Small firms that inspect roofs, chimneys and bridges need a battery-powered multirotor drone with a stabilised camera. It saves them scaffolding for a first look. One person carries it in a car, gets it ready without tools and flies it close to structures. The office needs an ordinary and a thermal picture, with some light for dark corners. The crews repair it themselves with hand tools and a soldering iron.

It works outdoors, and flights are called off in rain. Crews already own chargers for 22.2 V lithium packs and sometimes travel by air, where a pack may hold at most 160 Wh.

The maker is a small aircraft builder. In its own shop or at nearby suppliers it has moulding, casting, composite lay-up, welding, machining, sheet work, printing, extrusion and electronics assembly.

| Target | Limit |
|---|---|
| Volume | 60 a year |
| Build cost, with batteries | £3,500 |
| Take-off mass | 4.2 kg |
| Payload: camera with its stabiliser | 0.45 kg |
| Hover time, a fifth of the charge left | 18 min |
| Hover power | 590 W |
| Rotor speed at full throttle, for noise | 5,000 rpm |
| Full thrust | at least 1.8 times the weight |
| One motor failed | still holds height and heading |
| Greatest span in flight; height | 1,400 mm; 340 mm |
| Packed for the car | 1,050 x 320 x 340 mm |
| Camera view | straight down to 25° above level |
| Picture stays level | with the aircraft leaning 30° |
| Landing | 1.2 m/s without damage |

---

## What the flight asks for

At 4.2 kg the weight is 41 N, so 1.8 times that is 74 N of thrust. A dead motor must not bring the aircraft down beside a building. Eighteen minutes at 590 W with a fifth left needs 590 x 0.3 / 0.8 = 221 Wh. Full throttle bends the arms; touchdown loads the legs and, through them, the arms again.

## Six rotors on three arms

| Layout, 458 mm propellers | One motor dead | Span | Verdict |
|---|---|---|---|
| Four single rotors | spins, heading lost | fits | fails the motor target |
| Six single rotors in a ring, 20 mm between discs | flies | 2 x 478 + 458 = 1,414 mm | too wide, six arms to fold |
| Three coaxial pairs | flies | about 1,263 mm | chosen |

A coaxial pair loses about 15% of its thrust. I expect 20 N from each rotor, so six give 6 x 20 x 0.85 = 102 N. Three arms also leave the nose open: from the camera, the front discs begin more than 45° to either side of straight ahead.

Hover power falls as diameter grows. Propellers of 406 mm would need 590 x 458 / 406 = 666 W and cut the flight to 16 minutes.

Each motor is a bought 4213 outrunner of 260 rpm/V, driving directly. Its 14 A peak gives 14 x 9.55 / 260 = 0.51 N m. Two 4 x 11 x 4 bearings, 19.5 mm apart, carry the thrust. A 12 g blade pulls outward with about 350 N at 5,000 rpm (0.012 kg x 0.106 m x 524²). It therefore sits on an 8 mm boss of the hub, and the M4 bolt only holds the cover plate down.

## Two packs instead of one

One 222 Wh pack breaks the air-travel limit. Two six-cell packs of 5 Ah hold 111 Wh each and work in parallel. They lie on rubber strips on top of the tray, under one strap, so changing them needs no tools. Full throttle draws 6 x 14 = 84 A, or 42 A a pack, behind a 50 A fuse each.

## Arms that fold but carry thrust

Unfolded, the aircraft is far too wide for the car. Folding all three arms adds a hinge that the packed length doesn't need, so only the front two swing back, through 120°. The blades are first turned along the arms.

I take 40 N at each tip, without the coaxial loss. At 0.4 m this puts 16 N m on the hinge.

- **Tube.** 22 mm across with a 1 mm wall has a section modulus of 331 mm³. Just outside the root clamp the stress is 40 x 308 / 331 = 37 MPa.
- **Hinge pin.** Its 5 mm spigots sit in reamed holes in both hull plates. The plates' mid-planes are 41.5 mm apart, so each spigot carries about 390 N. On the hull plate that is 390 / (5 x 1.1) = 71 MPa in flight, where woven carbon plate bears some 300 MPa. The end screws take no shear.
- **Yoke.** Two flanged plastic bushes, 33 mm apart between centres, see about 490 N each.
- **Catch.** A sprung thumb lever enters a slot in the top plate, open or folded. It has 0.3 mm of play each side, about a third of a degree. It only prevents folding.
- **Touchdown.** Each leg pushes up with about 9 mm x 30 N/mm = 270 N, 158 mm out from the hinge. That is up to 43 N m, or about 190 MPa at the spigots. The pod's inertia relieves the hinge but bends the tube downward. Hinge, rear root and tube must be worked out for this before release; if the hinge falls short, it needs thicker hull plates and longer spigots.

The rear arm's cheeks are tabbed into the hull plates and screwed to a block between them, so a damaged arm can be changed.

## Holding the picture still

The aircraft can yaw, so the camera needs only roll and tilt. Both axes use direct-drive motors rated at 0.08 N m. If the whole camera, about 0.15 kg, hung at its 52 mm corner radius, tilt would need 0.077 N m; it is pivoted at its middle. The camera stands 13.5 mm to the right of the roll axis to counter the tilt motor on the left. Two small LED lamps beside the lenses light dark corners. The housing holds an ordinary and a thermal camera, and the pilot picks which one is sent down. Nothing on board records, so a ground receiver that does must be chosen for the office's pictures.

Rubber balls can pull out of their holes in a hard landing. Wire ropes clamped at both ends hold better, so eight of them carry the gimbal. I estimate a bounce of 16 Hz, well under the rotors' 53 Hz in hover at 4.2 kg.

Tilt reaches 40° up. A 30° nose-down lean takes 30° of it, and the rest is for sway. In that lean the gimbal's 0.45 kg pulls with 2.2 N some 80 mm below the ropes, which should nod it by about 1°.

## Where the money goes

Carbon plate and tube are dearer than aluminium but lighter: an arm tube weighs 53 g in aluminium and about 31 g in carbon. In aluminium the tubes, hull plates, cheeks, motor and hub plates would add 210 cm³ x 1.1 g/cm³ = 0.23 kg, so they are carbon. The pod sides stay aluminium, because they cool the controllers. At £3,500 the thermal camera, motors and packs come first, so the other sheet is phenolic, which is lighter still than carbon of its thickness. Bare aluminium corrodes against carbon, so every aluminium piece that touches it is anodised. Sixty a year doesn't repay a moulding tool.

| Pieces | Material | Process and what it asks |
|---|---|---|
| Hull plates, cheeks, motor and hub plates | carbon fibre plate, 1.5 mm hull, others 2 mm | drilled and routed under dust extraction; round reliefs in load-bearing slots |
| Pod sides | aluminium 7075-T6, 2 mm | drilled and routed; round reliefs in load-bearing slots; anodised |
| Tray, side plates, bulkhead, isolator plates, mast plates, root caps, camera covers | phenolic laminate, 2 mm; gimbal plate 3 mm | drilled and routed; tabs locate the hull panels |
| Yokes, tube clamps, root block, catch guides, hubs, rope clamps | aluminium 6061-T6 | milled, main features from one side; anodised |
| Catch levers | aluminium 7075-T6 | milled in two set-ups, anodised |
| Hull posts, hinge pins | aluminium 7075-T6 | turned, tapped both ends, anodised |
| Tray and mast posts | aluminium 6061-T6 | turned, tapped both ends, anodised |
| Arm tubes | carbon fibre tube, bought in lengths | sawn and drilled in a jig, under dust extraction |
| Gimbal hanger, roll arm | aluminium 5052-H32 | laser-cut, one bend each |
| Legs, pod ends, camera body, motor cap, aerial holders | PA12 | laser-sintered; no tool, no draft |
| Power, gimbal and camera boards | FR4 | reflowed, then lacquered |

Motors, blades, speed controllers, autopilot, radios, camera cores and packs are bought.

## Wires past a hinge

Each arm's two speed controllers need four pairs of wires, which could snag outside; they run inside the tube instead. Each controller has one power pair and one signal pair. Two foam bungs hold them in the tube, and they plug into the power board. On the front arms they also pass through a 16 mm way in the yoke and beside the hinge pin. Controllers are taped to the pod's leading side, which takes their heat. A slack braided loop feeds the camera, and a stop pin 3° beyond each gimbal range keeps an unpowered camera from winding it up.

## Building and mending

1. Build each arm on the bench: leg, clamps, tube, root, motors. Thread and solder the wires, lacquer the controllers, then close the pod.
2. Lacquer the boards of the autopilot and radios, sockets and barometer left bare. Fit posts, pins, power board and avionics to the bottom plate.
3. Lower in the arms, plug them in and add the top plate.
4. Add the bulkhead, tray with side plates, and gimbal.
5. Test motor direction before fitting propellers.

Each pod's trailing side is not glued and comes off as a cover. Windows in the top plate reach the plugs once the tray is off. Crews can thus change an arm, motor or controller with hex keys, a spanner, cutters, new cable ties and a soldering iron.

## Check against the brief

The model still lacks the lighter packs asked for below. They, the costing and the touchdown calculation hold up its release.

| Target | Verdict |
|---|---|
| 60 a year | met: no piece needs a mould |
| £3,500 | not costed, which has to be done before release; sheet structure, sintered pieces and bought drives serve it, carbon works against it |
| 4.2 kg | **missed**: pieces about 4.47 kg, wires 0.16 kg, to be weighed |
| 0.45 kg payload | to be tested by weighing |
| 18 min | **missed**: 178 Wh / 683 W = 15.6 min |
| 590 W | **missed**: 590 x (4.63 / 4.2)^1.5 = 683 W |
| 5,000 rpm | to be tested with the propeller on |
| Thrust 1.8 times weight | to be tested; 102 / 45.4 = 2.2 expected |
| One motor failed | to be tested; its partner needs 45.4 / 3 = 15 N of its 20 N |
| Chargers, 160 Wh | met: 22.2 V, 111 Wh a pack |
| Span, height | met: about 1,263 and 317 mm |
| Packed | met: about 927 x 268 x 317 mm |
| View | met: 90° down, 40° up |
| Level picture | to be tested: ±40° of roll is ample, and 30° nose-down leaves 10° of upward tilt for sway on the ropes, to be measured |
| No tools | met: thumb catches, strap and plugs |
| Landing | to be tested; about 30 to 35 MPa expected in the leg at 1.4 m/s; arm roots and tubes still to be calculated |

The excess mass is the price of stock packs. Lighter ones of 111 Wh and 42 A must go in, and save 4.63 - 4.2 = 0.43 kg between them: about 465 g each instead of 680 g. Whether such packs can be had within £3,500 has to be worked out. At 4.2 kg, 178 Wh / 590 W only just gives the 18 min, so the hover power has to be measured. Other weak spots:

- Motors and boards are unsealed, so a shower in flight is a risk. All boards are lacquered, sockets and barometer left bare; the aircraft must then be run under a spray.
- The camera clears a flat floor by 26 mm in its worst attitude. A landing at 1.2 m/s can bounce it by some 12 mm on its ropes (1.2 / (6.28 x 16)). Each leg then takes 0.5 x 4.63 x 1.2² / 3 = 1.1 J and, at about 30 N/mm, gives 9 mm. That leaves 26 - 12 - 9 = 5 mm; on legs 20 mm shorter the camera would strike the floor. The bounce has to be measured. The manual has the camera levelled before landing, and long grass needs a mat.
- The gimbal has no brakes and hangs askew when off.
- Pulling both pack plugs is the only hard isolation. The manual has the motors disarmed at the transmitter first, then both plugs pulled. One plug for both packs would drop the aircraft if it shook loose.

design.py (build123d, millimetres) builds the pieces and their assembly, and ends with product, the parts list, where each made piece names the folder of its shop programs. Its other words: bodies: what moves as one, the first standing still; joins: how the copies of a body hold; joints: a tree, each at 0 in the pose drawn; after: joints that move first; holds_by: the pair that keeps a setting, or hand, or load; lifted: off the floor for this move; stops: copies that meet at the end of a range; springs: their two ends; order: each copy with the way it comes from, and how far; show: about six seconds of the product at work; yearly: how many are made in a year; spec: the ratings, loads, sizes and flows of such a product; drives: what moves each axis; tools: tool points with their payload; balances: it walks, flies, swims or balances; harnesses: wires and cables with their ends, holds and runs, cut to length. Part 1 of 3:

FILE: design.py
"""Coaxial Y6 inspection drone with folding front arms and a two-axis camera gimbal. The nose points to -y."""
import math

from build123d import *


PLATE, HULL_PLATE = 2, 1.5
TAB = 10
SLOT_PLAY = 0.1
RELIEF = 1.8  # cutter relief at the roots of tabs and in the corners of square slots
M2_CLEAR, M25_CLEAR, M3_CLEAR, M4_CLEAR = 2.3, 2.8, 3.3, 4.4
TAPPING_PILOT, TAPPING_CLEAR = 1.7, 2.6
LEAD_IN = 0.4
PIN_D, PIN_L = 2.5, 6  # spring pins ISO 8752
SIDES = (-1, 1)

# Hull
HULL_HALF = 69
DECK_Z = 140
BOTTOM_Z = DECK_Z - HULL_PLATE
POST_D, POST_L = 5, 40
TOP_Z = DECK_Z + POST_L
BAY_Z = TOP_Z + HULL_PLATE
BAY_H = 27.5
TRAY_Z = BAY_Z + BAY_H
TRAY_TOP = TRAY_Z + PLATE
WALL_X = 65
BULKHEAD_Y = -61
HULL_FRONT, HULL_REAR, TOP_REAR = -66, 194, 177
TRAY_CORNER, TRAY_REAR = 175, 189
RAIL_TIP, RAIL_INNER = -233, 55
RAIL_HOLES = [(s * 59, -225 + 15 * k) for s in SIDES for k in range(11)]
GUSSET_REAR, BAND_REAR = -37, 143
TRAY_TABS, BAND_TABS, GUSSET_TAB = (-217, -157, -97, -5, 71, 125), (15, 65, 110), -50
BULKHEAD_TABS = (-42, 42)
TRAY_SCREW_X = 57
TRAY_POSTS = [(s * TRAY_SCREW_X, y) for s in SIDES for y in (-26, 142)]
MIDDLE_POSTS = [(0, -1), (0, 88)]  # under the packs
REAR_POSTS = [(s * 42, y) for s in SIDES for y in (128, 168)]
POST_THREAD, POST_DRILL, POST_EDGE = 7.5, 10, 0.3
STRIP_W, STRIP_L, STRIP_T, STRIP_PITCH, STRIP_Y = 32, 204, 1.5, 34.5, 47
STRAP_Y, STRAP_W, STRAP_T, TAIL_W, TAIL_T = 42, 38, 1.2, 25, 1.4
STRAP_SCREWS, STRAP_WASHER_T = [(s * TRAY_SCREW_X, STRAP_Y) for s in SIDES], 0.8
PACK_W, PACK_L, PACK_H, PACK_CORNER = 52, 170, 52, 3  # as strapped on for flight; the strap takes any pack of about this size
PACK_X, PACK_FRONT, PACK_Z = 26.5, -42, TRAY_TOP + STRIP_T + PACK_H / 2
PACK_CAP_L = 12
XT90_W, XT90_H, XT90_IN, XT90_PITCH, XT90_PIN = 19, 8, 10, 11, 4.5  # AMASS XT90-S, which enters the plug's shroud
LINK_TIES = [(s * 14, -95) for s in SIDES]
MAST_Y, MAST_L = 162, 92
MAST_POSTS = [(x, y) for x in (-10, 10) for y in (-7, 7)]
MAST_TOP = TRAY_TOP + PLATE + MAST_L
GPS_D, GPS_H, GPS_PAD_T = 50, 8, 2
MAST_WAY, MAST_WAY_Y = (12, 7), -2
AERIAL_X, AERIAL_Y, AERIAL_Z, AERIAL_D = 30, 186, 153, 3
AERIAL_STEM, AERIAL_TIP = 82, 22
HOLDER_L, HOLDER_SCREWS = 18, (4, 14)

# Avionics
BOARD_T = 1.6
SPACER_L = 10
POWER_Z = DECK_Z + SPACER_L
POWER_OUTLINE = [(-60, -56), (37, -56), (37, 30), (-37, 30), (-37, -20), (-60, -20)]
POWER_HOLES = [(-12, -51.5), (32.5, -51.5), (-32.5, 25.5), (32.5, 25.5), (-55, -24.5)]
XT60_W, XT60_H, XT60_L, XT60_IN, XT60_OUT = 15.5, 8.2, 16, 8, 14  # AMASS XT60
SOCKET_XS, SOCKET_Y = (-49, -28), -56
SOCKET_PIN_Y, SOCKET_PITCH, SOCKET_PIN_D = -39.15, 7.2, 2.7
ROTOR_FEEDS, FEED_PITCH, FEED_HOLE_D = [(-4, -28), (-4, -16), (4, -28), (4, -16), (-4, 16.5), (4, 16.5)], 5, 1.8  # AMASS XT30
SOCKET_Z = POWER_Z + BOARD_T + XT60_H / 2
ARM_SIGNALS, PILOT_FEEDS, GIMBAL_FEED, VIDEO_FEED = [(-20.5, -22), (20.5, -22), (0, 26)], [(-16, 25), (16, 25)], (16, -48), (33, 12)
GIMBAL_WAY_Z = 166
ARM_TIES, TIE_ANGLES = [(-31, -25), (31, -25), (0, 44)], (180, 0, 90)
PILOT_SIZE, PILOT_Y, PILOT_PAD_T = (55, 38, 14), 53, 3
RADIO_SIZE, RADIO_AT = (26, 18, 7), (-18, 87)
VIDEO_SIZE, VIDEO_AT = (28, 20, 8), (17, 87)

# Arms: x runs outward from abeam the hinge, z from where the tube's axis starts
SWEEP, DIHEDRAL, FOLD = 34, 4, 120
ROOT_X, ROOT_Y, REAR_ROOT_Y, AXIS_Z = 68.5, -7.4, 62, 156.5
ARM_L = 400
HINGE_LEAD = 8  # the hinge stands ahead of the tube's axis
ARC_R, ARC_W = 66, 8
INNER_HALF = 14
OUTER_HALF = INNER_HALF + PLATE
STOP_POST = (69.5, -OUTER_HALF - POST_D / 2)  # set against the latched arm, within its clearance holes
ROOT_MID = DECK_Z + POST_L / 2 - AXIS_Z
TUBE_D, TUBE_WALL, TUBE_FROM, TUBE_TO = 22, 1, 56, 351
BUNG_BORE, BUNG_L = 7.7, 10
BUNG_XS = (TUBE_FROM, TUBE_TO - BUNG_L)
CLAMP_T, CLAMP_TOP, CLAMP_BOTTOM, CLAMP_EAR, CLAMP_SLIT = 8, 14, -19.8, 10, 2.6
ROOT_CLAMPS, POD_CLAMPS = (61, 88), (326, 346)
PINNED_CLAMPS = (ROOT_CLAMPS[0], POD_CLAMPS[1])  # a pin at each end of the tube keeps the rotors upright
PINCH_Z, WASHER_T = -15.2, 0.8
YOKE_BACK, YOKE_WEB, YOKE_FRONT, YOKE_H, YOKE_LUG, YOKE_WAY = -7, 14, 22, 37.8, 6, 16
YOKE_SCREWS = [(18, 12), (18, -12)]
YOKE_PINS, YOKE_PIN_DEPTH = [(11.5, 15.5), (11.5, -15.5)], 4.5
YOKE_THREAD, YOKE_DRILL = 8, 10
HINGE_D, SPIGOT_D, SPIGOT_L, SPIGOT_HOLE, HINGE_WASHER_T = 6, 4.97, 1.4, 5, 0.5
BUSH_BORE, BUSH_D, BUSH_L, BUSH_FLANGE, BUSH_T = 6.06, 8, 6, 12, 1
BUSH_OVERSIZE = 0.06
REAR_TABS = (50, 84)
BLOCK_FROM, BLOCK_T, BLOCK_WAY = 40, 12, 20
BLOCK_PLATE_SCREWS, BLOCK_CHEEK_SCREWS = [(3.5, s * 9) for s in SIDES], [(8.5, s * 15) for s in SIDES]
CAP_FROM, CAP_TO, CAP_PEGS, PEG_D = 73, 99, [(79, -8), (79, 8)], 3
LEG_INNER = [(75, 142), (108, 70), (151, 3)]
LEG_OUTER = [(98, 143.5), (125, 70), (165, 3)]
LEG_TOP, LEG_TOP_HALF, LEG_FOOT_HALF, LEG_HEAD_TO = 147, 9, 5, 97
LEG_SLIT_W, LEG_SLIT_L, LEG_SLIT_Z = 3, 40, 108
FOOT_X, FOOT_D, FOOT_T, FOOT_PAD_T = 158.5, 40, 2.5, 1
LED_FIRST, LED_PITCH, LED_COUNT, LED_SIZE = 108, 21, 10, 5
LED_ROWS = (0, 140, 220)
LIGHT_FROM, LIGHT_BAND, LIGHT_TO, LIGHT_FOIL = 101, 303, 313, 0.3
LIGHT_SEAM = 1  # the strips are wrapped on, and meet underneath
LIGHT_WAY, LIGHT_WAY_D = (10.3, 10.3), 3  # through the clamps' trailing corner

# Fold catch
LEVER_T, LEVER_PLAY, LEVER_CORNER, LEVER_TRAVEL = 4, 0.2, 1.25, 4.5
LEVER_ROOM = LEVER_T + LEVER_PLAY
LEVER_Y = OUTER_HALF + LEVER_ROOM / 2
LEVER_PIVOT = (YOKE_SCREWS[0][0], ROOT_MID + YOKE_SCREWS[0][1])
LEVER_BORE = 5
LEVER_UNDER = 4
NOSE_FROM, NOSE_TO, NOSE_H, NOSE_PLAY = 48.5, 55, 1.8, 0.2
PAD_AT, PAD_SLOPE, PAD_L, PAD_W, PAD_T = (92.5, 14.5), 20, 23, 14, 2
GUIDE_X = sum(ROOT_CLAMPS) / 2
GUIDE_T, GUIDE_W, GUIDE_BAR, GUIDE_TOP = 6.5, 10, 8.6, 11
GUIDE_FLOOR = LEVER_UNDER - (GUIDE_X + GUIDE_W / 2 - LEVER_PIVOT[0]) * math.tan(math.radians(LEVER_TRAVEL))
SPRING_D, SPRING_WIRE, SPRING_L, SPRING_FREE, SPRING_COILS = 3.9, 0.5, 17, 21, 14  # 4 N as fitted, 8.4 N pressed
SPRING_ROOM = 4.4
BUFFER_D = 7  # silicone tube on the post that stops the folded arm
FINGER_AT, FINGER_W, FINGER_H = (43, 95), 32, 20  # the way to the folded arm's pad
CATCH_COLLAR_D, CATCH_COLLAR_L, CATCH_JOURNAL_D, CATCH_BORE, CATCH_EDGE = 7.5, 1.2, 4.97, 3.1, 0.2

# Pods and rotors
POD_FROM, POD_TO, POD_MID, POD_HALF = 316, 421, -2, 16
MOTOR_PLATE_FROM = 353
POD_TABS = (364, 386, 409)
POD_BOLT = (414, -11.5)
MOTOR_D, MOTOR_H, MOTOR_PCD, MOTOR_BASE_H, SHAFT_D = 48, 34.5, 25, 5.5, 4
STATOR_D, STATOR_H, STATOR_Z, STATOR_BORE, AIR_GAP = 42, 13, 8.5, 14, 0.4
BEARING_D, BEARING_W, BEARING_ZS = 11, 4, (1.5, 21)  # 694ZZ
MOTOR_FOOT, MOTOR_FOOT_H = 27, 2.5
PHASE_SLOT_X = -9.5
ESC_SIZE, ESC_X, ESC_ZS = (28, 5, 13), 371, (POD_MID + 7, POD_MID - 7)  # on the leading side, their heat sink in the rotors' wash
PROP_SCREW_X, PROP_THREAD, BLADE_BOLT_X, BLADE_BOLT_D = 6, 6, 29, 4
HUB_T, HUB_END_R, HUB_BOSS_D, BLADE_ROOT_T, HUB_PLATE_T = 4, 7, 20, 4, 2
PIVOT_D, BLADE_WASHER_T, WAVE_ROOM = 8, 0.3, 0.4  # each blade pulls on its boss with 350 N at full speed
WAVE_D, WAVE_BORE, WAVE_T, WAVE_H = 14, 8.2, 0.15, 0.6  # 1.1 high when free, 36 N as fitted
BLADE_Z = HUB_T + BLADE_WASHER_T + BLADE_ROOT_T / 2
HUB_TOP = HUB_T + BLADE_ROOT_T + 2 * BLADE_WASHER_T + WAVE_ROOM
PROP_PITCH = 155
BLADE_ROWS = [(34, 11, 3.6, 0), (44, 12, 3.4, 0.3), (54, 17, 3.2, 0.55), (66, 24, 3, 0.8), (80, 28, 2.8, 0.95), (98, 29, 2.6, 1), (120, 28, 2.4, 1), (145, 26, 2.1, 1),
              (170, 23, 1.8, 1), (195, 19, 1.5, 1), (213, 15, 1.3, 1), (223, 12, 1.1, 1), (229, 7, 0.8, 1)]  # radius, chord, thickness, share of the pitch angle
PROP_HEADINGS = (46, -50, 38, -57, 34, -57)

# Isolators and gimbal
ISOLATORS = [(s * 46, y) for s in SIDES for y in (-211, -99)]
DAMPER_Z, GIMBAL_PLATE_Z, GIMBAL_PLATE_T = TRAY_Z - PLATE, 164, 3
GIMBAL_PLATE_TOP = GIMBAL_PLATE_Z + GIMBAL_PLATE_T
DAMPER_SCREWS = [(x, y) for x, y in RAIL_HOLES if y in (-210, -105, -75)]
PRESS_NUT_HOLE, PRESS_NUT_EDGE = 4.2, 4.5  # for broaching nuts KF2-M3
PUCK_D, PUCK_T, PUCK_PCD, PUCK_GAP = 18, 4.5, 13.6, 0.3
ROPE_D, ROPE_Y, ROPE_GROOVE = 3, 3.4, 3.175  # jacketed; on cores of 1.5 the gimbal bounces at 16 Hz, and the rotors hover at 53
ROPE_SPAN = DAMPER_Z - GIMBAL_PLATE_TOP - ROPE_D
GIMBAL_AT, ROLL_POSE, ROLL_RANGE = (0, -178, 93), 18, 40
BRACKET_T, BRACKET_R, BRACKET_W = 3.04, 3.5, 22
HANGER_Y, HANGER_FOOT, HANGER_T, HANGER_R = -88, 36, 4.76, 5.5
HANGER_RISE = GIMBAL_PLATE_Z - GIMBAL_AT[2]
HANGER_SCREWS = [(x, d) for x in (-6, 6) for d in (18, 30)]
GM_D, GM_H, GM_PCD, GM_BORE, GM_THREAD = 40, 20, 22, 7, 4
GM_HOLES = [(GM_PCD / 2 * math.cos(math.radians(a)), GM_PCD / 2 * math.sin(math.radians(a))) for a in (45, 135, 225, 315)]
ENCODER_D, ENCODER_H = 13, 2.5
TILT_RANGE, OVERRUN = (-40, 90), 3  # upward, 30 for the aircraft's lean and 10 for sway on the ropes
STOP_R, STOP_D, STOP_L, TILT_STOP_ANGLE = 24, 5, 22, 164  # a pin beside each motor, and lugs as wide
LUG_ANGLE = math.degrees(math.asin(STOP_D / STOP_R))
ROLL_STOP_ANGLE = 180 - ROLL_RANGE - OVERRUN - math.degrees(math.asin((BRACKET_W + STOP_D) / 2 / STOP_R))
ROLL_FACE_Y = HANGER_Y - HANGER_T - GM_H - GIMBAL_AT[1]
GIMBAL_BOARD_SIZE, GIMBAL_BOARD_HOLES = (46, 52), [(x, y) for x in (-19, 19) for y in (-22, 22)]
CAM_W, CAM_H, CAM_D, CAM_X, CAM_WALL, CAM_BOSS = 56, 81, 66, 13.5, 2, 3
TILT_FACE_X = CAM_X - CAM_W / 2 - CAM_BOSS - GM_H
MOTOR_CAP_H, MOTOR_CAP_SEAT = 14, 2
DAY_AT, DAY_BODY, DAY_LENS, DAY_RING = (0, 27.5), 19, 15, 20.5
THERMAL_AT, THERMAL_BODY, THERMAL_LENS = (0, -14), 21, 19
CORE_SEAT, CORE_L = 8, 14
LAMPS, LAMP_D, LAMP_L = [(-15.5, 6), (15.5, 6)], 16, 11.5
CAM_BOARD_DEPTH = 13
CAM_BOARD_HOLES = [(-20, 27), (18.5, 27), (-20, -27), (18.5, -27)]
CAM_BACK_SCREWS = [(x, y) for x in (-24, 22) for y in (-36.5, 36.5)]
CAM_SIDE_SCREWS = [(d, y) for d in (-19, 26) for y in (-36.5, 36.5)]
CAM_GROMMET = (-29, 8)
LOOP_TIE, LOOP_TIE_ANGLE = (-27, -111), 35

# Places
HEADINGS = (180 + SWEEP, -SWEEP, 90)  # left, right and rear arm, as seen from the front
TRAILING = (-1, 1, 1)  # which way along its own y each arm's trailing side lies
ROOTS = [Pos(x, y, AXIS_Z) * Rot(0, 0, a) for (x, y), a in zip([(-ROOT_X, ROOT_Y), (ROOT_X, ROOT_Y), (0, REAR_ROOT_Y)], HEADINGS)]
RISE = Rot(0, -DIHEDRAL, 0)
ARMS = [root * RISE for root in ROOTS]
MOTORS = [arm * Pos(ARM_L, 0, POD_MID) * Rot(flip, 0, 0) * Pos(0, 0, POD_HALF) for arm in ARMS for flip in (0, 180)]
SPINS = [(heading - HEADINGS[k // 2]) * (-1) ** k for k, heading in enumerate(PROP_HEADINGS)]
BELLS = [motor * Rot(0, 0, spin) for motor, spin in zip(MOTORS, SPINS)]
HUBS = [bell * Pos(0, 0, MOTOR_H) for bell in BELLS]
UPRIGHT = Rot(90, 0, 0)
ACROSS = Location(Plane.YZ)
HANGER = Pos(0, HANGER_Y, GIMBAL_AT[2]) * UPRIGHT
ROLLED = Pos(GIMBAL_AT) * Rot(0, -ROLL_POSE, 0)
ROLL_ARM = ROLLED * Pos(0, ROLL_FACE_Y, 0) * UPRIGHT
TILT_MOTOR = ROLLED * Pos(TILT_FACE_X, 0, 0) * ACROSS
CAMERA = ROLLED * Pos(CAM_X, 0, 0) * UPRIGHT  # x to the right, y up, z along the line of sight
GIMBAL_BOARD = HANGER * Pos(0, 0, -SPACER_L) * Rot(0, 180, 0)
CAMERA_BOARD = CAMERA * Pos(0, 0, CAM_D / 2 - CAM_BOARD_DEPTH - BOARD_T)
PACKS = [Pos(s * PACK_X, PACK_FRONT, PACK_Z) * UPRIGHT for s in SIDES]
PUCKS = [Pos(x, y, z) * Rot(flip, 0, 0) for z, flip in ((DAMPER_Z, 0), (GIMBAL_PLATE_TOP, 180)) for x, y in ISOLATORS]
ON_FLOOR = (Align.CENTER, Align.CENTER, Align.MIN)


def turned(x, y, angle, about=(0, 0)):
    c, s = math.cos(math.radians(angle)), math.sin(math.radians(angle))
    return about[0] + x * c - y * s, about[1] + x * s + y * c


def wing(along, behind, side=1):
    """The point in plan that lies so far along a front arm and so far behind its axis."""
    x, y = turned(along, behind, -SWEEP, (ROOT_X, ROOT_Y))
    return side * x, y


def swung(along, behind, fold, side):
    """The same point with the arm folded by that angle."""
    x, y = turned(along, behind + HINGE_LEAD, fold - SWEEP, wing(0, -HINGE_LEAD))
    return side * x, y


def risen(along, above):
    """A point of the rising tube's frame, in the level frame of its root."""
    return turned(along, above, DIHEDRAL)


def both_sides(half):
    return half + [(-x, y) for x, y in reversed(half) if x]


def aim(at, way):
    return Location(Plane(at, z_dir=way))


HINGES = [wing(0, -HINGE_LEAD, s) for s in SIDES]
FOLD_POSTS = [swung(GUIDE_X, OUTER_HALF + GUIDE_T + BUFFER_D / 2, FOLD, s) for s in SIDES]
HULL_POSTS = [wing(*STOP_POST, s) for s in SIDES] + FOLD_POSTS + REAR_POSTS
BLOCK_HOLES = [(across, REAR_ROOT_Y + BLOCK_FROM + along) for along, across in BLOCK_PLATE_SCREWS]
ROLL_STOP, TILT_STOP = turned(STOP_R, 0, ROLL_STOP_ANGLE), turned(STOP_R, 0, TILT_STOP_ANGLE)
MOTOR_HOLES = [turned(MOTOR_PCD / 2, 0, a) for a in (45, 135, 225, 315)]
PUCK_HOLES = [turned(PUCK_PCD / 2, 0, a) for a in (0, 90, 180, 270)]
REAR_CHEEK_SLOTS = [(s * (INNER_HALF + PLATE / 2), REAR_ROOT_Y + x) for s in SIDES for x in REAR_TABS]
HOLDER_HOLES = [(s * (AERIAL_X + x), AERIAL_Y) for s in SIDES for x in HOLDER_SCREWS]


# Features of flat pieces
def outline(points, radius, mode=Mode.ADD):
    """A polygon with rounded corners."""
    face = Face(Wire.make_polygon([Vector(p) for p in points]))
    face = face.fillet_2d(radius, face.vertices())
    add(face if face.normal_at().Z > 0 else -face, mode=mode)


def holes(points, d):
    with Locations(*points):
        Circle(d / 2, mode=Mode.SUBTRACT)


def windows(points, w, h, radius=2):
    with Locations(*points):
        RectangleRounded(w, h, radius, mode=Mode.SUBTRACT)


def slots(points, angle=0):
    """Slots that take the tabs of another plate."""
    with Locations(*points):
        SlotCenterToCenter(TAB - 0.3, PLATE + SLOT_PLAY, rotation=angle, mode=Mode.SUBTRACT)


def tie_slots(at, angle, apart):
    """A slot on each side of a cable that runs at that angle."""
    with Locations(*[turned(0, s * apart / 2, angle, at) for s in SIDES]):
        SlotCenterToCenter(3, PLATE + SLOT_PLAY, rotation=angle, mode=Mode.SUBTRACT)


def tabs(points, length=PLATE):
    """Tabs on edges that run along x, with a relief at each root."""
    with Locations(*points):
        Rectangle(TAB, 2 * length)
    holes([(x + s * (TAB + RELIEF) / 2, y) for x, y in points for s in SIDES], RELIEF)


def square_slots(points, w, h, angle):
    """Slots with flat ends, for tabs of w by h that carry load."""
    w, h = w + SLOT_PLAY, h + SLOT_PLAY
    with Locations(*points):
        Rectangle(w, h, rotation=angle, mode=Mode.SUBTRACT)
    holes([turned(i * (w - RELIEF) / 2, j * h / 2, angle, at) for at in points for i in SIDES for j in SIDES], RELIEF)


def clamp_seats(stations, angle=0):
    """For each tube clamp, the slot for its ear and the hole for its pinch bolt."""
    square_slots([turned(x, 0, angle) for x in stations], CLAMP_T, CLAMP_EAR, angle)
    holes([turned(x, PINCH_Z, angle) for x in stations], M4_CLEAR)


def bore(at, way, d, depth):
    with Locations(aim(at, way)):
        Cylinder(d / 2, depth, align=ON_FLOOR, mode=Mode.SUBTRACT)


def tapped(at, way, d, pitch, thread, drilled):
    bore(at, way, d, thread)
    bore(at, way, d - pitch, drilled)


def lead_in(at, way, d):
    """The chamfer at a bore's mouth."""
    with Locations(aim(at, way)):
        Cone(d / 2 + LEAD_IN, d / 2 - LEAD_IN, 2 * LEAD_IN, align=ON_FLOOR, mode=Mode.SUBTRACT)


def spun(points, mode=Mode.ADD):
    """A solid of revolution about z through (radius, height) points."""
    revolve(Face(Wire.make_polygon([(r, 0, z) for r, z in points])), Axis.Z, mode=mode)


def bend(start, angle, length, t, r):
    """A square bend upward from the sheet's edge, which runs from start at that angle with the sheet on its right."""
    plane = Plane((*start, 0), x_dir=(*turned(1, 0, angle), 0))
    edge = Face(Wire.make_polygon([plane.from_local_coords(p) for p in [(0, 0, 0), (length, 0, 0), (length, 0, t), (0, 0, t)]]))
    revolve(edge, Axis((*start, t + r), plane.x_dir), 90)


# Hull
def make_bottom_plate():
    with BuildPart() as plate:
        with BuildSketch():
            outline(both_sides([(HULL_HALF, HULL_FRONT), (HULL_HALF, -35.5), wing(74.5, -23), wing(74.5, -13), wing(65, -11), wing(61, 16), (HULL_HALF, 12),
                                (HULL_HALF, 44), (46, 50), (46, 98), (HULL_HALF, 106), (HULL_HALF, 176), (54, HULL_REAR), (10.5, HULL_REAR), (10.5, 132)]), 3)
            holes(HULL_POSTS + BLOCK_HOLES + POWER_HOLES, M3_CLEAR)
            holes(HINGES, SPIGOT_HOLE)
            holes(HOLDER_HOLES, TAPPING_CLEAR)
            slots([(x, BULKHEAD_Y) for x in BULKHEAD_TABS])
            slots([(s * WALL_X, GUSSET_TAB) for s in SIDES], 90)
            square_slots(REAR_CHEEK_SLOTS, TAB, PLATE, 90)
            windows([(-33, -38), (11, -38), (-20, 7), (20, 7)], 32, 24, 5)  # air for the power board
            windows([(s * 55, 144) for s in SIDES], 14, 56, 5)
        extrude(amount=HULL_PLATE)
    return plate.part


def make_top_plate():
    with BuildSketch() as arc:
        with Locations(HINGES[1]):
            Circle(ARC_R)
            Circle(ARC_R - ARC_W, mode=Mode.SUBTRACT)
        Polygon(HINGES[1], wing(110, -17), (170, 80), (HINGES[1][0], 80), align=None, mode=Mode.INTERSECT)
    inner = WALL_X - PLATE / 2 - SLOT_PLAY
    with BuildPart() as plate:
        with BuildSketch() as shape:
            outline(both_sides([(inner, BULKHEAD_Y + PLATE / 2 + SLOT_PLAY), (inner, -35.5), (66.5, -35.5), (69, -36), (72, -37.5), wing(74.5, -23),
                                wing(74.5, -13), wing(63, -12), wing(60, 9), wing(52, 26), (HULL_HALF, 24), (HULL_HALF, 119), (61, 127), (61, TOP_REAR)]), 2)
            add(arc.sketch)
            add(arc.sketch.mirror(Plane.YZ))
            fillet([v for v in shape.vertices() if any(abs(math.dist((v.X, v.Y), h) - r) < 1e-4 for h in HINGES for r in (ARC_R, ARC_R - ARC_W))], 2)
            for s in SIDES:
                outline([wing(22, -8, s), wing(46, -8, s), wing(44, 7, s), wing(14, 7, s)], 6, Mode.SUBTRACT)
                for fold in (0, FOLD):  # the catch locks the arm both open and folded
                    with Locations(swung((NOSE_FROM + NOSE_TO) / 2 - 0.5, LEVER_Y, fold, s)):
                        RectangleRounded(NOSE_TO - NOSE_FROM + 4, LEVER_ROOM + 2 * NOSE_PLAY, RELIEF / 2, rotation=s * (fold - SWEEP), mode=Mode.SUBTRACT)
            holes(HULL_POSTS + BLOCK_HOLES + TRAY_POSTS + MIDDLE_POSTS, M3_CLEAR)
            holes(HINGES, SPIGOT_HOLE)
            slots([(s * WALL_X, y) for s in SIDES for y in BAND_TABS], 90)
            square_slots(REAR_CHEEK_SLOTS, TAB, PLATE, 90)
            for at, angle in zip(ARM_TIES, TIE_ANGLES):
                tie_slots(at, angle, 8)
            windows([(s * 41, -44) for s in SIDES], 28, 19, 5)  # for the fingers that close the ties
            windows([(0, -30)], 44, 43, 5)  # over the front arms' plugs
            windows([(0, 22.5)], 56, 31, 5)  # over the rear arm's plugs
            windows([(0, 62)], 46, 24, 5)  # over the autopilot
            windows([(s * FINGER_AT[0], FINGER_AT[1]) for s in SIDES], FINGER_W, FINGER_W - 4, 6)
            windows([(s * 36, 148) for s in SIDES], 28, 28, 6)
        extrude(amount=HULL_PLATE)
    return plate.part


def make_tray():
    with BuildPart() as plate:
        with BuildSketch():
            outline(both_sides([(RAIL_INNER, HULL_FRONT), (RAIL_INNER, RAIL_TIP), (HULL_HALF, RAIL_TIP), (HULL_HALF, TRAY_REAR + 10)]), 2)
            with BuildLine():
                ThreePointArc((-HULL_HALF, TRAY_CORNER), (0, TRAY_REAR), (HULL_HALF, TRAY_CORNER))
                Polyline((HULL_HALF, TRAY_CORNER), (90, 220), (-90, 220), (-HULL_HALF, TRAY_CORNER))
            make_face(mode=Mode.SUBTRACT)
            holes(RAIL_HOLES + TRAY_POSTS + STRAP_SCREWS, M3_CLEAR)
            holes([(x, MAST_Y + y) for x, y in MAST_POSTS], M3_CLEAR)
            slots([(s * WALL_X, y) for s in SIDES for y in TRAY_TABS], 90)
            slots([(x, BULKHEAD_Y) for x in BULKHEAD_TABS])
            windows([(0, MAST_Y + MAST_WAY_Y)], *MAST_WAY)
        extrude(amount=PLATE)
    return plate.part


def make_side_plate():
    with BuildPart() as plate:
        with BuildSketch():
            notch, hinge = STRAP_W / 2 + 1, HINGES[0][1]
            outline([(RAIL_TIP + 2, TRAY_Z), (RAIL_TIP + 2, TRAY_Z - 8), (HULL_FRONT + 2, DECK_Z), (GUSSET_REAR, DECK_Z), (GUSSET_REAR, BAY_Z),
                     (hinge - 5, BAY_Z), (hinge - 4, BAY_Z + 3), (hinge + 4, BAY_Z + 3), (hinge + 5, BAY_Z), (BAND_REAR, BAY_Z), (BAND_REAR, TRAY_Z),
                     (STRAP_Y + notch + 1, TRAY_Z), (STRAP_Y + notch, TRAY_Z - 2.5), (STRAP_Y - notch, TRAY_Z - 2.5), (STRAP_Y - notch - 1, TRAY_Z)], 1)
            tabs([(y, TRAY_Z) for y in TRAY_TABS])
            tabs([(y, BAY_Z) for y in BAND_TABS] + [(GUSSET_TAB, DECK_Z)], HULL_PLATE)
            outline([(-185, 199), (-128, 176), (-128, 199)], 3, Mode.SUBTRACT)
            outline([(-119, 199), (-119, 172), (-74, 155), (-74, 199)], 4, Mode.SUBTRACT)
            windows([(FINGER_AT[1], BAY_Z + BAY_H / 2)], FINGER_W, FINGER_H, 6)
        extrude(amount=PLATE)
    return plate.part


def make_bulkhead():
    half = WALL_X - PLATE / 2 - SLOT_PLAY
    with BuildPart() as plate:
        with BuildSketch():
            outline(both_sides([(half, DECK_Z), (half, TRAY_Z)]), 1)
            tabs([(x, TRAY_Z) for x in BULKHEAD_TABS])
            tabs([(x, DECK_Z) for x in BULKHEAD_TABS], HULL_PLATE)
            windows([(sum(SOCKET_XS) / 2, SOCKET_Z)], 41, 13)
            windows([(GIMBAL_FEED[0], GIMBAL_WAY_Z)], 16, 12, 3)  # gimbal feed
        extrude(amount=PLATE)
    return plate.part


def round_post(length):
    with BuildPart() as post:
        Cylinder(POST_D / 2, length, align=ON_FLOOR)
        chamfer(post.edges().filter_by(GeomType.CIRCLE), POST_EDGE)
        tapped((0, 0, 0), (0, 0, 1), 3, 0.5, POST_THREAD, POST_DRILL)
        tapped((0, 0, length), (0, 0, -1), 3, 0.5, POST_THREAD, POST_DRILL)
    return post.part


def make_hull_post():
    return round_post(POST_L)


def make_tray_post():
    return round_post(BAY_H)


def make_mast_post():
    return round_post(MAST_L)


def make_hinge_pin():
    """Its spigots carry the arm's moment into the plates; the screws only hold the plates on its shoulders."""
    with BuildPart() as pin:
        with Locations((0, 0, -SPIGOT_L)):
            Cylinder(SPIGOT_D / 2, POST_L + 2 * SPIGOT_L, align=ON_FLOOR)
        chamfer(pin.edges().filter_by(GeomType.CIRCLE), POST_EDGE)
        Cylinder(HINGE_D / 2, POST_L, align=ON_FLOOR)
        for z, inward in ((-SPIGOT_L, 1), (POST_L + SPIGOT_L, -1)):
            tapped((0, 0, z), (0, 0, inward), 3, 0.5, POST_THREAD + SPIGOT_L, POST_DRILL + SPIGOT_L)
    return pin.part


def pad(w, length, t):
    with BuildPart() as sheet:
        with BuildSketch():
            RectangleRounded(w, length, 2)
        extrude(amount=t)
    return sheet.part


def make_grip_strip():
    return pad(STRIP_W, STRIP_L, STRIP_T)


def make_autopilot_pad():
    return pad(PILOT_SIZE[0] - 3, PILOT_SIZE[1] - 3, PILOT_PAD_T)


def make_mast_foot():
    with BuildPart() as plate:
        with BuildSketch():
            RectangleRounded(29, 23, 4)
            holes(MAST_POSTS, M3_CLEAR)
            windows([(0, MAST_WAY_Y)], *MAST_WAY)
        extrude(amount=PLATE)
    return plate.part


def mast_disc(t, hole):
    with BuildPart() as disc:
        with BuildSketch():
            Circle(GPS_D / 2 - 2)
            holes(MAST_POSTS, hole)
            windows([(0, MAST_WAY_Y)], *MAST_WAY)
        extrude(amount=t)
    return disc.part


def make_mast_plate():
    return mast_disc(PLATE, M3_CLEAR)


def make_mast_pad():
    """Foam tape that lifts the satellite receiver over the screw heads."""
    return mast_disc(GPS_PAD_T, 6.2)


def make_aerial_holder():
    height = AERIAL_Z - DECK_Z
    with BuildPart() as holder:
        with BuildSketch(Plane.YZ):
            outline(both_sides([(6, 0), (3.5, height + 3.5)]), 1.5)
            holes([(0, height)], AERIAL_D + 0.2)
            with Locations((0, height + 3)):
                Rectangle(1.5, 6, mode=Mode.SUBTRACT)  # lets the lead in
        extrude(amount=HOLDER_L)
        for x in HOLDER_SCREWS:
            bore((x, 0, 0), (0, 0, 1), TAPPING_PILOT, 7)
    return holder.part


# Arms
def make_arm_tube():
    with BuildPart() as tube:
        with BuildSketch(Plane.YZ.offset(TUBE_FROM)):
            Circle(TUBE_D / 2)
            Circle(TUBE_D / 2 - TUBE_WALL, mode=Mode.SUBTRACT)
        extrude(amount=TUBE_TO - TUBE_FROM)
        for x in PINNED_CLAMPS:
            bore((x, 0, 0), (0, 1, 0), PIN_D, TUBE_D)
    return tube.part


def make_tube_clamp():
    with BuildPart() as clamp:
        with BuildSketch():
            outline(both_sides([(INNER_HALF, CLAMP_BOTTOM), (INNER_HALF, CLAMP_TOP)]), 1)
            Rectangle(2 * OUTER_HALF - 0.2, CLAMP_EAR)
            holes([(i * INNER_HALF, j * (CLAMP_EAR + CLAMP_SLIT) / 2) for i in SIDES for j in SIDES], CLAMP_SLIT)
            Circle(TUBE_D / 2, mode=Mode.SUBTRACT)
            holes([LIGHT_WAY], LIGHT_WAY_D)
            Rectangle(CLAMP_SLIT, 30, align=(Align.CENTER, Align.MAX), mode=Mode.SUBTRACT)
        extrude(amount=CLAMP_T / 2, both=True)
        for s in SIDES:
            lead_in((0, 0, s * CLAMP_T / 2), (0, 0, -s), TUBE_D)
        bore((0, 0, 0), (1, 0, 0), PIN_D, OUTER_HALF)
        bore((-OUTER_HALF, PINCH_Z, 0), (1, 0, 0), M4_CLEAR, 2 * OUTER_HALF)
    return clamp.part


def make_root_cheek():
    low, high = ROOT_MID - YOKE_H / 2, ROOT_MID + YOKE_H / 2
    with BuildPart() as plate:
        with BuildSketch():
            outline([(8, low), (66, low), risen(96, -20), risen(96, CLAMP_TOP), risen(CAP_FROM - 1, CLAMP_TOP), (66, high), (8, high)], 1.5)
            windows([(40, ROOT_MID)], 22, 20, 5)
            holes([(x, ROOT_MID + z) for x, z in YOKE_SCREWS], M3_CLEAR)
            holes([(x, ROOT_MID + z) for x, z in YOKE_PINS], PIN_D)
            clamp_seats(ROOT_CLAMPS, DIHEDRAL)
        extrude(amount=PLATE)
    return plate.part


def make_rear_cheek():
    low, high = DECK_Z - AXIS_Z, TOP_Z - AXIS_Z
    with BuildPart() as plate:
        with BuildSketch():
            outline([(BLOCK_FROM, low), (98, low), (98, high), (BLOCK_FROM, high)], 1.5)
            tabs([(x, z) for x in REAR_TABS for z in (low, high)], HULL_PLATE)
            holes([(BLOCK_FROM + x, ROOT_MID + z) for x, z in BLOCK_CHEEK_SCREWS], M3_CLEAR)
            clamp_seats(ROOT_CLAMPS, DIHEDRAL)
        extrude(amount=PLATE)
    return plate.part


def make_root_block():
    """Screws the rear arm's cheeks to both hull plates; y up, z along the arm."""
    with BuildPart() as block:
        with BuildSketch():
            RectangleRounded(2 * INNER_HALF, POST_L, 1)
            holes([(0, 0)], BLOCK_WAY)
        extrude(amount=BLOCK_T)
        for s in SIDES:
            lead_in((0, 0, (1 + s) * BLOCK_T / 2), (0, 0, -s), BLOCK_WAY)
            for z, x in BLOCK_PLATE_SCREWS:
                tapped((x, s * POST_L / 2, z), (0, -s, 0), 3, 0.5, POST_THREAD, POST_DRILL)
            for z, y in BLOCK_CHEEK_SCREWS:
                tapped((s * INNER_HALF, y, z), (-s, 0, 0), 3, 0.5, POST_THREAD, POST_DRILL)
    return block.part


def make_root_cap():
    with BuildPart() as plate:
        with BuildSketch():
            outline([(CAP_FROM, -OUTER_HALF), (CAP_TO, -OUTER_HALF), (CAP_TO, OUTER_HALF), (CAP_FROM, OUTER_HALF)], 1.5)
            holes(CAP_PEGS, M3_CLEAR)
        extrude(amount=PLATE)
    return plate.part


def make_hinge_yoke():
    """x along the arm, y along the hinge, z toward the leading side."""
    high, gap = YOKE_H / 2, YOKE_H / 2 - YOKE_LUG
    with BuildPart() as yoke:
        with BuildSketch():
            outline([(YOKE_BACK, -high), (YOKE_FRONT, -high), (YOKE_FRONT, high), (YOKE_BACK, high)], 1)
            windows([(YOKE_WEB - 20, 0)], 40, 2 * gap, 7)
        extrude(amount=INNER_HALF, both=True)
        bore((0, -high, HINGE_LEAD), (0, 1, 0), BUSH_D, YOKE_H)
        bore((YOKE_FRONT, 0, 0), (-1, 0, 0), YOKE_WAY, 12)
        lead_in((YOKE_FRONT, 0, 0), (-1, 0, 0), YOKE_WAY)
        for s in SIDES:
            lead_in((0, s * high, HINGE_LEAD), (0, -s, 0), BUSH_D)
            for x, y in YOKE_SCREWS:
                tapped((x, y, s * INNER_HALF), (0, 0, -s), 3, 0.5, YOKE_THREAD, YOKE_DRILL)
            for x, y in YOKE_PINS:
                bore((x, y, s * INNER_HALF), (0, 0, -s), PIN_D, YOKE_PIN_DEPTH)
    return yoke.part


def make_leg():
    """Stands on z = 0 with x along the arm; its head rises with the tube, and holds it on both sides of the outer clamp."""
    tube = Pos(0, 0, AXIS_Z) * RISE
    start = ROOT_CLAMPS[0] + CLAMP_T / 2 + 0.2
    with BuildPart() as leg:
        with BuildSketch(Plane.XZ):
            with BuildLine():
                ThreePointArc(*LEG_INNER)
                ThreePointArc(*LEG_OUTER)
                Line(LEG_INNER[2], LEG_OUTER[2])
                Polyline(LEG_INNER[0], (LEG_INNER[0][0] - 2, LEG_TOP), (LEG_OUTER[0][0] - 1, LEG_TOP), LEG_OUTER[0])
            make_face()
        extrude(amount=LEG_TOP_HALF + 1, both=True)
        with BuildSketch(Plane.YZ):
            Polygon(*both_sides([(LEG_FOOT_HALF, 0), (LEG_TOP_HALF, LEG_TOP + 1)]), align=None)
            with Locations((0, LEG_SLIT_Z)):
                SlotOverall(LEG_SLIT_L, LEG_SLIT_W, rotation=90, mode=Mode.SUBTRACT)
        extrude(amount=200, mode=Mode.INTERSECT)
        with Locations((FOOT_X, 0, FOOT_PAD_T)):
            Cylinder(FOOT_D / 2, FOOT_T, align=ON_FLOOR)
        with BuildSketch(Plane(tube * Pos(start, 0, 0) * ACROSS)):
            outline(both_sides([(INNER_HALF - 0.1, CLAMP_BOTTOM), (INNER_HALF - 0.1, CLAMP_TOP)]), 1)
            holes([(0, 0)], TUBE_D + 0.2)
        extrude(amount=LEG_HEAD_TO - start)
        with BuildSketch(Plane(tube * Pos(ROOT_CLAMPS[1], 0, CLAMP_BOTTOM - 1) * UPRIGHT)):
            RectangleRounded(CLAMP_T + 0.4, 40, 1, align=(Align.CENTER, Align.MIN))
        extrude(amount=INNER_HALF, both=True, mode=Mode.SUBTRACT)
        with Locations(*[tube * Pos(x, y, CLAMP_TOP) for x, y in CAP_PEGS]):
            Cylinder(PEG_D / 2, PLATE - 0.4, align=ON_FLOOR)
    return leg.part


def make_foot_pad():
    with BuildPart() as sole:
        Cylinder(FOOT_D / 2 - 1, FOOT_PAD_T, align=ON_FLOOR)
    return sole.part


def make_left_catch():
    """In the level frame of the root, with z away from the cheek. A folding load meets the nose's square face and lays the lever against the cheek."""
    plate, (px, pz) = TOP_Z - AXIS_Z, LEVER_PIVOT
    thumb = [turned(x, y, PAD_SLOPE, PAD_AT) for x, y in ((-2, -9), (PAD_L - 12, -9), (PAD_L, -3), (PAD_L, 0), (-1, 0))]
    with BuildPart() as lever:
        with BuildSketch():
            outline([(px - 5, pz - 2), (px - 2, pz - 5), (px + 6, pz - 5), (px + 12, pz - 2), (53, pz - 2), risen(64, LEVER_UNDER), risen(84, LEVER_UNDER), *thumb,
                     risen(86, LEVER_UNDER + 6), risen(70, LEVER_UNDER + 7), (NOSE_TO + 1, plate - 3), (NOSE_TO, plate + NOSE_H), (NOSE_FROM, plate + NOSE_H),
                     (NOSE_FROM - NOSE_H, plate), (NOSE_FROM - 7, plate), (NOSE_FROM - 11, pz + 5), (px - 2, pz + 5), (px - 5, pz + 2)], LEVER_CORNER)
            holes([LEVER_PIVOT], LEVER_BORE)
        extrude(amount=PAD_W)
        with BuildSketch(Plane(Pos(*PAD_AT, LEVER_T) * Rot(0, 0, PAD_SLOPE))):  # all but the thumb pad is milled down
            Rectangle(200, 100)
            Rectangle(2 * PAD_L, 2 * PAD_T, align=(Align.MIN, Align.CENTER), mode=Mode.SUBTRACT)
        extrude(amount=PAD_W, mode=Mode.SUBTRACT)
        with BuildSketch(Plane.YZ.offset(NOSE_FROM - 10)):  # the nose's lead-in
            Polygon((plate + NOSE_H, LEVER_T - LEAD_IN), (plate + NOSE_H, LEVER_T), (plate + NOSE_H - LEAD_IN, LEVER_T), align=None)
        extrude(amount=20, mode=Mode.SUBTRACT)
    return lever.part


def make_right_catch():
    left = make_left_catch()
    with BuildPart() as lever:
        add(left)
        mirror(about=Plane.XZ, mode=Mode.REPLACE)
    return lever.part


def make_catch_guide():
    """x along the tube, y from the tube's axis; the face z = 0 lies on the cheek."""
    reach, seat = GUIDE_X - ROOT_CLAMPS[0], LEVER_UNDER - SPRING_L
    with BuildPart() as guide:
        with BuildSketch():
            low, high, end = PINCH_Z - GUIDE_BAR / 2, PINCH_Z + GUIDE_BAR / 2, reach + GUIDE_BAR / 2
            outline(both_sides([(end, low), (end, high), (GUIDE_W / 2, high), (GUIDE_W / 2, GUIDE_TOP)]), 3.3)
            holes([(s * reach, PINCH_Z) for s in SIDES], M4_CLEAR)
        extrude(amount=-GUIDE_T)
        with BuildSketch():
            with Locations((0, GUIDE_FLOOR)):
                Rectangle(2 * GUIDE_W, 2 * GUIDE_TOP, align=(Align.CENTER, Align.MIN))
            with Locations((0, seat)):
                Rectangle(SPRING_ROOM, SPRING_L, align=(Align.CENTER, Align.MIN))
            with Locations(*[(s * SPRING_ROOM / 2, seat + LEVER_CORNER) for s in SIDES]):  # reliefs, so that the spring's seat is flat
                Circle(LEVER_CORNER)
        extrude(amount=-LEVER_ROOM, mode=Mode.SUBTRACT)
    return guide.part


def make_catch_bush():
    end = CATCH_COLLAR_L + LEVER_ROOM
    with BuildPart() as bush:
        spun([(CATCH_BORE / 2, 0), (CATCH_COLLAR_D / 2, 0), (CATCH_COLLAR_D / 2, CATCH_COLLAR_L), (CATCH_JOURNAL_D / 2, CATCH_COLLAR_L),
              (CATCH_JOURNAL_D / 2, end - CATCH_EDGE), (CATCH_JOURNAL_D / 2 - CATCH_EDGE, end), (CATCH_BORE / 2, end)])
    return bush.part


def sleeve(outer, inner, length):
    with BuildPart() as ring:
        with BuildSketch():
            Circle(outer / 2)
            Circle(inner / 2, mode=Mode.SUBTRACT)
        extrude(amount=length)
    return ring.part


def make_cable_bung():
    return sleeve(TUBE_D - 2 * TUBE_WALL - 0.1, BUNG_BORE, BUNG_L)


def make_catch_spring():
    return sleeve(SPRING_D, SPRING_D - 2 * SPRING_WIRE, SPRING_L)


# Pods
def make_pod_side():
    low, high = POD_MID - POD_HALF - 2.2, POD_MID + POD_HALF + 2.2
    with BuildPart() as plate:
        with BuildSketch():
            outline([(POD_FROM, -12), (POD_FROM + 4, -13), (POD_FROM + 4, low), (332, low), (333, -12), (339, -12), (340, low), (POD_TO, low), (POD_TO, high),
                     (340, high), (336, CLAMP_TOP), (POD_FROM, CLAMP_TOP)], 1.5)
            clamp_seats(POD_CLAMPS)
            slots([(x, POD_MID + s * (POD_HALF - PLATE / 2)) for x in POD_TABS for s in SIDES])
            holes([POD_BOLT], M4_CLEAR)
        extrude(amount=PLATE)
    return plate.part


def make_motor_plate():
    start, end = MOTOR_PLATE_FROM - ARM_L, POD_TO - ARM_L
    with BuildPart() as plate:
        with BuildSketch():
            outline([(start, -INNER_HALF), (end, -INNER_HALF), (end, INNER_HALF), (start, INNER_HALF)], 1)
            tabs([(x - ARM_L, s * INNER_HALF) for x in POD_TABS for s in SIDES])
            holes(MOTOR_HOLES, M3_CLEAR)
            holes([(0, 0)], 10)
            windows([(PHASE_SLOT_X, 0)], 5, 10)
            windows([(-33, 0)], 13, 17, 3)
        extrude(amount=PLATE)
    return plate.part


def make_pod_end():
    room = POD_HALF - PLATE - 0.15
    with BuildPart() as end:
        with BuildSketch(Plane.XZ):
            with Locations((POD_TO - 1.25, POD_MID)):
                Rectangle(2.5, 2 * room)
            with Locations(POD_BOLT):
                Circle(4)
                Rectangle(POD_TO - POD_BOLT[0], 8, align=(Align.MIN, Align.CENTER))
            holes([POD_BOLT], M4_CLEAR)
        extrude(amount=INNER_HALF, both=True)
    return end.part


def hub_outline():
    """Two round ends, with flanks that are tangent to them and to the middle."""
    lean = math.degrees(math.asin((HUB_BOSS_D / 2 - HUB_END_R) / BLADE_BOLT_X))
    (mx, my), (ex, ey) = turned(0, HUB_BOSS_D / 2, -lean), turned(0, HUB_END_R, -lean, (BLADE_BOLT_X, 0))
    with BuildSketch() as shape:
        with BuildLine():
            for s in SIDES:
                ThreePointArc((-mx, s * my), (0, s * HUB_BOSS_D / 2), (mx, s * my))
                ThreePointArc((s * ex, ey), (s * (BLADE_BOLT_X + HUB_END_R), 0), (s * ex, -ey))
                Line((s * mx, my), (s * ex, ey))
                Line((s * mx, -my), (s * ex, -ey))
        make_face()
        holes([(s * PROP_SCREW_X, 0) for s in SIDES], M3_CLEAR)
    return shape.sketch


def make_propeller_hub():
    """The plate is screwed down tight on three bosses; the blades swing on the outer two."""
    shape = hub_outline()
    with BuildPart() as hub:
        extrude(shape, HUB_T)
        Cylinder(HUB_BOSS_D / 2 - 1, HUB_TOP, align=ON_FLOOR)
        with Locations(*[(s * BLADE_BOLT_X, 0) for s in SIDES]):
            Cylinder(PIVOT_D / 2, HUB_TOP, align=ON_FLOOR)
        bore((0, 0, 0), (0, 0, 1), SHAFT_D, HUB_TOP)
        for s in SIDES:
            bore((s * PROP_SCREW_X, 0, 0), (0, 0, 1), M3_CLEAR, HUB_TOP)
            bore((s * BLADE_BOLT_X, 0, 0), (0, 0, 1), BLADE_BOLT_D, HUB_TOP)
    return hub.part


def make_hub_plate():
    shape = hub_outline()
    with BuildPart() as plate:
        with BuildSketch():
            add(shape)
            holes([(s * BLADE_BOLT_X, 0) for s in SIDES], M4_CLEAR)
            windows([(s * 16.5, 0) for s in SIDES], 11, 6, 2.5)
        extrude(amount=HUB_PLATE_T)
    return plate.part


# Isolators and gimbal
def isolator_holes():
    holes([(x + u, y + v) for x, y in ISOLATORS for u, v in PUCK_HOLES], M2_CLEAR)


def make_damper_frame():
    (_, front), (x, rear) = ISOLATORS[2:]
    inner, outer = (DAMPER_SCREWS[-1][0] + s * PRESS_NUT_EDGE for s in SIDES)
    with BuildPart() as plate:
        with BuildSketch():
            outline(both_sides([(outer, front - 13), (outer, HULL_FRONT - 1)]), 4)
            outline(both_sides([(x - 10, front - 5), (x - 10, front + 5), (x - 5, front + 10), (inner, front + 10), (inner, rear - 10),
                                (x - 5, rear - 10), (x - 12, rear - 2)]), 3, Mode.SUBTRACT)
            holes(DAMPER_SCREWS, PRESS_NUT_HOLE)
            isolator_holes()
            for at in LINK_TIES:
                tie_slots(at, 90, 9)
        extrude(amount=PLATE)
    return plate.part


def make_gimbal_plate():
    (_, front), (x, rear) = ISOLATORS[2:]
    with BuildPart() as plate:
        with BuildSketch():
            outline(both_sides([(9, -148), (x - 10, front + 12), (x - 10, front - 10), (x + 10, front - 10), (x + 10, front + 6), (30, -150), (30, -126),
                                (x + 10, rear - 10), (x + 10, rear + 10), (x - 10, rear + 10), (x - 18, rear + 4)]), 8)
            holes([(u, HANGER_Y - d) for u, d in HANGER_SCREWS], M25_CLEAR)
            isolator_holes()
            tie_slots(LOOP_TIE, LOOP_TIE_ANGLE, 6.5)
        extrude(amount=GIMBAL_PLATE_T)
    return plate.part


def make_rope_clamp():
    """Hangs under the face z = 0 of its plate, and squeezes two ropes against it."""
    with BuildPart() as puck:
        with BuildSketch(Plane.XY.offset(-PUCK_GAP)):
            Circle(PUCK_D / 2)
            holes(PUCK_HOLES, 2)
        extrude(amount=-PUCK_T)
        with Locations(*[(0, s * ROPE_Y, -ROPE_D) for s in SIDES]):
            Box(2 * PUCK_D, ROPE_GROOVE, ROPE_D, align=ON_FLOOR, mode=Mode.SUBTRACT)
    return puck.part


def hanger_face():
    with BuildSketch() as face:
        (w, h), half = GIMBAL_BOARD_SIZE, BRACKET_W / 2
        outline(both_sides([(w / 2, -h / 2), (w / 2, h / 2), (half, h / 2 + 3), (half, HANGER_RISE + 10)]), 4)
        with Locations((0, HANGER_RISE - HANGER_T - HANGER_R)):
            Rectangle(w, 30, align=(Align.CENTER, Align.MIN), mode=Mode.SUBTRACT)
        holes([(0, 0)], ENCODER_D + 0.4)
        windows([(-4.5, 38), (4.5, 38)], 5, 16)  # they end short of the bending die
    return face.sketch

def hanger_foot():
    """y runs from the hanger's back."""
    with BuildSketch() as foot:
        with Locations((0, HANGER_T + HANGER_R)):
            Rectangle(BRACKET_W, HANGER_FOOT - HANGER_T - HANGER_R, align=(Align.CENTER, Align.MIN))
        fillet(foot.vertices().group_by(Axis.Y)[-1], 3)
    return foot.sketch


def make_gimbal_hanger():
    face, foot = hanger_face(), hanger_foot()
    with BuildPart() as hanger:
        extrude(face, HANGER_T)
        bend((-BRACKET_W / 2, HANGER_RISE - HANGER_T - HANGER_R), 0, BRACKET_W, HANGER_T, HANGER_R)
        extrude(Plane.XZ.offset(-HANGER_RISE) * foot, HANGER_T)
        for x, y in GM_HOLES + GIMBAL_BOARD_HOLES + [ROLL_STOP]:
            bore((x, y, 0), (0, 0, 1), M25_CLEAR, HANGER_T)
        for x, d in HANGER_SCREWS:
            bore((x, HANGER_RISE, d), (0, -1, 0), 2.5, HANGER_T)
    return hanger.part


def motor_paddle(length):
    """A round seat for a gimbal motor, with a strip of that length toward -x."""
    with BuildSketch() as paddle:
        Circle(GM_D / 2 - 1)
        Rectangle(length, BRACKET_W, align=(Align.MAX, Align.CENTER))
        fillet([v for v in paddle.vertices() if -GM_D / 2 < v.X < 0 and abs(abs(v.Y) - BRACKET_W / 2) < 1e-6], 5)
        holes(GM_HOLES, M25_CLEAR + 0.1)
        holes([(0, 0)], ENCODER_D + 0.4)
    return paddle.sketch


def stop_lugs(*angles):
    """Fingers that reach out from a motor's seat to its stop pin."""
    for angle in angles:
        with Locations(turned(STOP_R - 4, 0, angle)):
            SlotCenterToCenter(10, STOP_D, rotation=angle)


def roll_paddle():
    seat = motor_paddle(-TILT_FACE_X - BRACKET_R)
    with BuildSketch() as paddle:
        add(seat)
        stop_lugs(ROLL_STOP_ANGLE - ROLL_RANGE - OVERRUN - LUG_ANGLE)  # the other way, the pin meets the strip
    return paddle.sketch


def tilt_paddle():
    seat = motor_paddle(ROLL_FACE_Y - BRACKET_T - BRACKET_R)
    with BuildSketch() as paddle:
        add(seat)
        holes([TILT_STOP], M25_CLEAR + 0.1)
    return paddle.sketch


def make_roll_arm():
    back, side = roll_paddle(), tilt_paddle()
    with BuildPart() as arm:
        extrude(back, BRACKET_T)
        bend((TILT_FACE_X + BRACKET_R, -BRACKET_W / 2), 90, BRACKET_W, BRACKET_T, BRACKET_R)
        extrude(Plane((TILT_FACE_X, 0, ROLL_FACE_Y), x_dir=(0, 0, 1), z_dir=(-1, 0, 0)) * side, BRACKET_T)
    return arm.part


def make_motor_cap():
    r = GM_D / 2
    with BuildPart() as cap:
        spun([(r - 1.6, 0), (r, 0), (r, MOTOR_CAP_H - 1), (r - 1, MOTOR_CAP_H), (0, MOTOR_CAP_H), (0, MOTOR_CAP_H - 1.6), (r - 1.6, MOTOR_CAP_H - 1.6)])
        with Locations(*GM_HOLES):
            Cylinder(3.9, MOTOR_CAP_H, align=ON_FLOOR)
        for x, y in GM_HOLES:
            bore((x, y, 0), (0, 0, 1), M25_CLEAR + 0.1, MOTOR_CAP_H)
            bore((x, y, MOTOR_CAP_SEAT), (0, 0, 1), 5.4, MOTOR_CAP_H)
    return cap.part


def make_camera_body():
    """x to the right, y up, z along the line of sight, from the middle of the camera."""
    front, back, left, right = CAM_D / 2, PLATE - CAM_D / 2, -CAM_W / 2, CAM_W / 2 - PLATE
    inside = Plane.XY.offset(front - CAM_WALL)
    with BuildPart() as body:
        with BuildSketch(Plane.XY.offset(back)):
            outline([(left, -CAM_H / 2), (right, -CAM_H / 2), (right, CAM_H / 2), (left, CAM_H / 2)], 1)
        extrude(amount=front - back)
        with BuildSketch(inside):
            with Locations(((left + right) / 2, 0)):
                Rectangle(right - left - 2 * CAM_WALL, CAM_H - 2 * CAM_WALL)
            windows(CAM_BACK_SCREWS, 6, 6, 0.9)  # corner ribs
        extrude(amount=-CAM_D, mode=Mode.SUBTRACT)
        for at, size, lens in ((DAY_AT, DAY_BODY, DAY_LENS), (THERMAL_AT, THERMAL_BODY, THERMAL_LENS)):  # sockets for the cores
            with Locations((*at, front - CORE_SEAT - 3)):
                Box(size + 3.2, size + 3.2, CORE_SEAT + 2, align=ON_FLOOR)
                Box(size + 0.3, size + 0.3, 3, align=ON_FLOOR, mode=Mode.SUBTRACT)
            bore((*at, front), (0, 0, -1), lens + 0.4, CORE_SEAT)
        with Locations((*THERMAL_AT, front - 1.2)):
            Cone(THERMAL_LENS / 2 + 1, 15, 1.2, align=ON_FLOOR, mode=Mode.SUBTRACT)
        bore((*DAY_AT, front), (0, 0, -1), DAY_RING, 0.8)
        for at in LAMPS:
            with Locations((*at, front - 5)):
                Cylinder(LAMP_D / 2 + 1.4, 4, align=ON_FLOOR)
            bore((*at, front), (0, 0, -1), LAMP_D + 0.2, LAMP_L + 3)
        for at in CAM_BOARD_HOLES:
            with Locations((*at, front - CAM_BOARD_DEPTH)):
                Cylinder(2.6, CAM_BOARD_DEPTH - 1, align=ON_FLOOR)
            bore((*at, front - CAM_BOARD_DEPTH), (0, 0, 1), TAPPING_PILOT, 7)
        with Locations(aim((left, 0, 0), (-1, 0, 0))):
            Cylinder(GM_D / 2 - 3, CAM_BOSS, align=ON_FLOOR)
        with BuildSketch(Plane((left, 0, 0), x_dir=(0, 0, 1), z_dir=(-1, 0, 0))):
            stop_lugs(*[TILT_STOP_ANGLE + tilt + s * (OVERRUN + LUG_ANGLE) for s, tilt in zip(SIDES, TILT_RANGE)])
        extrude(amount=CAM_BOSS - 0.3)
        for y, z in GM_HOLES:
            bore((left - CAM_BOSS, y, z), (1, 0, 0), M25_CLEAR + 0.1, CAM_BOSS + CAM_WALL)
        bore((right, 0, 0), (-1, 0, 0), 34, CAM_WALL)  # the driver's way to the motor screws
        bore((left, *CAM_GROMMET), (1, 0, 0), 6, CAM_WALL)
        for x, y in CAM_BACK_SCREWS:
            bore((x, y, back), (0, 0, 1), TAPPING_PILOT, 7)
        for z, y in CAM_SIDE_SCREWS:
            bore((right, y, z), (-1, 0, 0), TAPPING_PILOT, 5.8)
        with Locations(*[(x, CAM_H / 2, -8) for x in (-5, 0, 5)]):  # vents
            Box(2, 3 * CAM_WALL, 22, mode=Mode.SUBTRACT)
    return body.part


def make_camera_back():
    with BuildPart() as plate:
        with BuildSketch():
            with Locations((-PLATE / 2, 0)):
                RectangleRounded(CAM_W - PLATE - 0.2, CAM_H, 1)
            holes(CAM_BACK_SCREWS, TAPPING_CLEAR)
            windows([(-1, y) for y in (-28, -23, -18)], 26, 2.4, 1)
        extrude(amount=PLATE)
    return plate.part
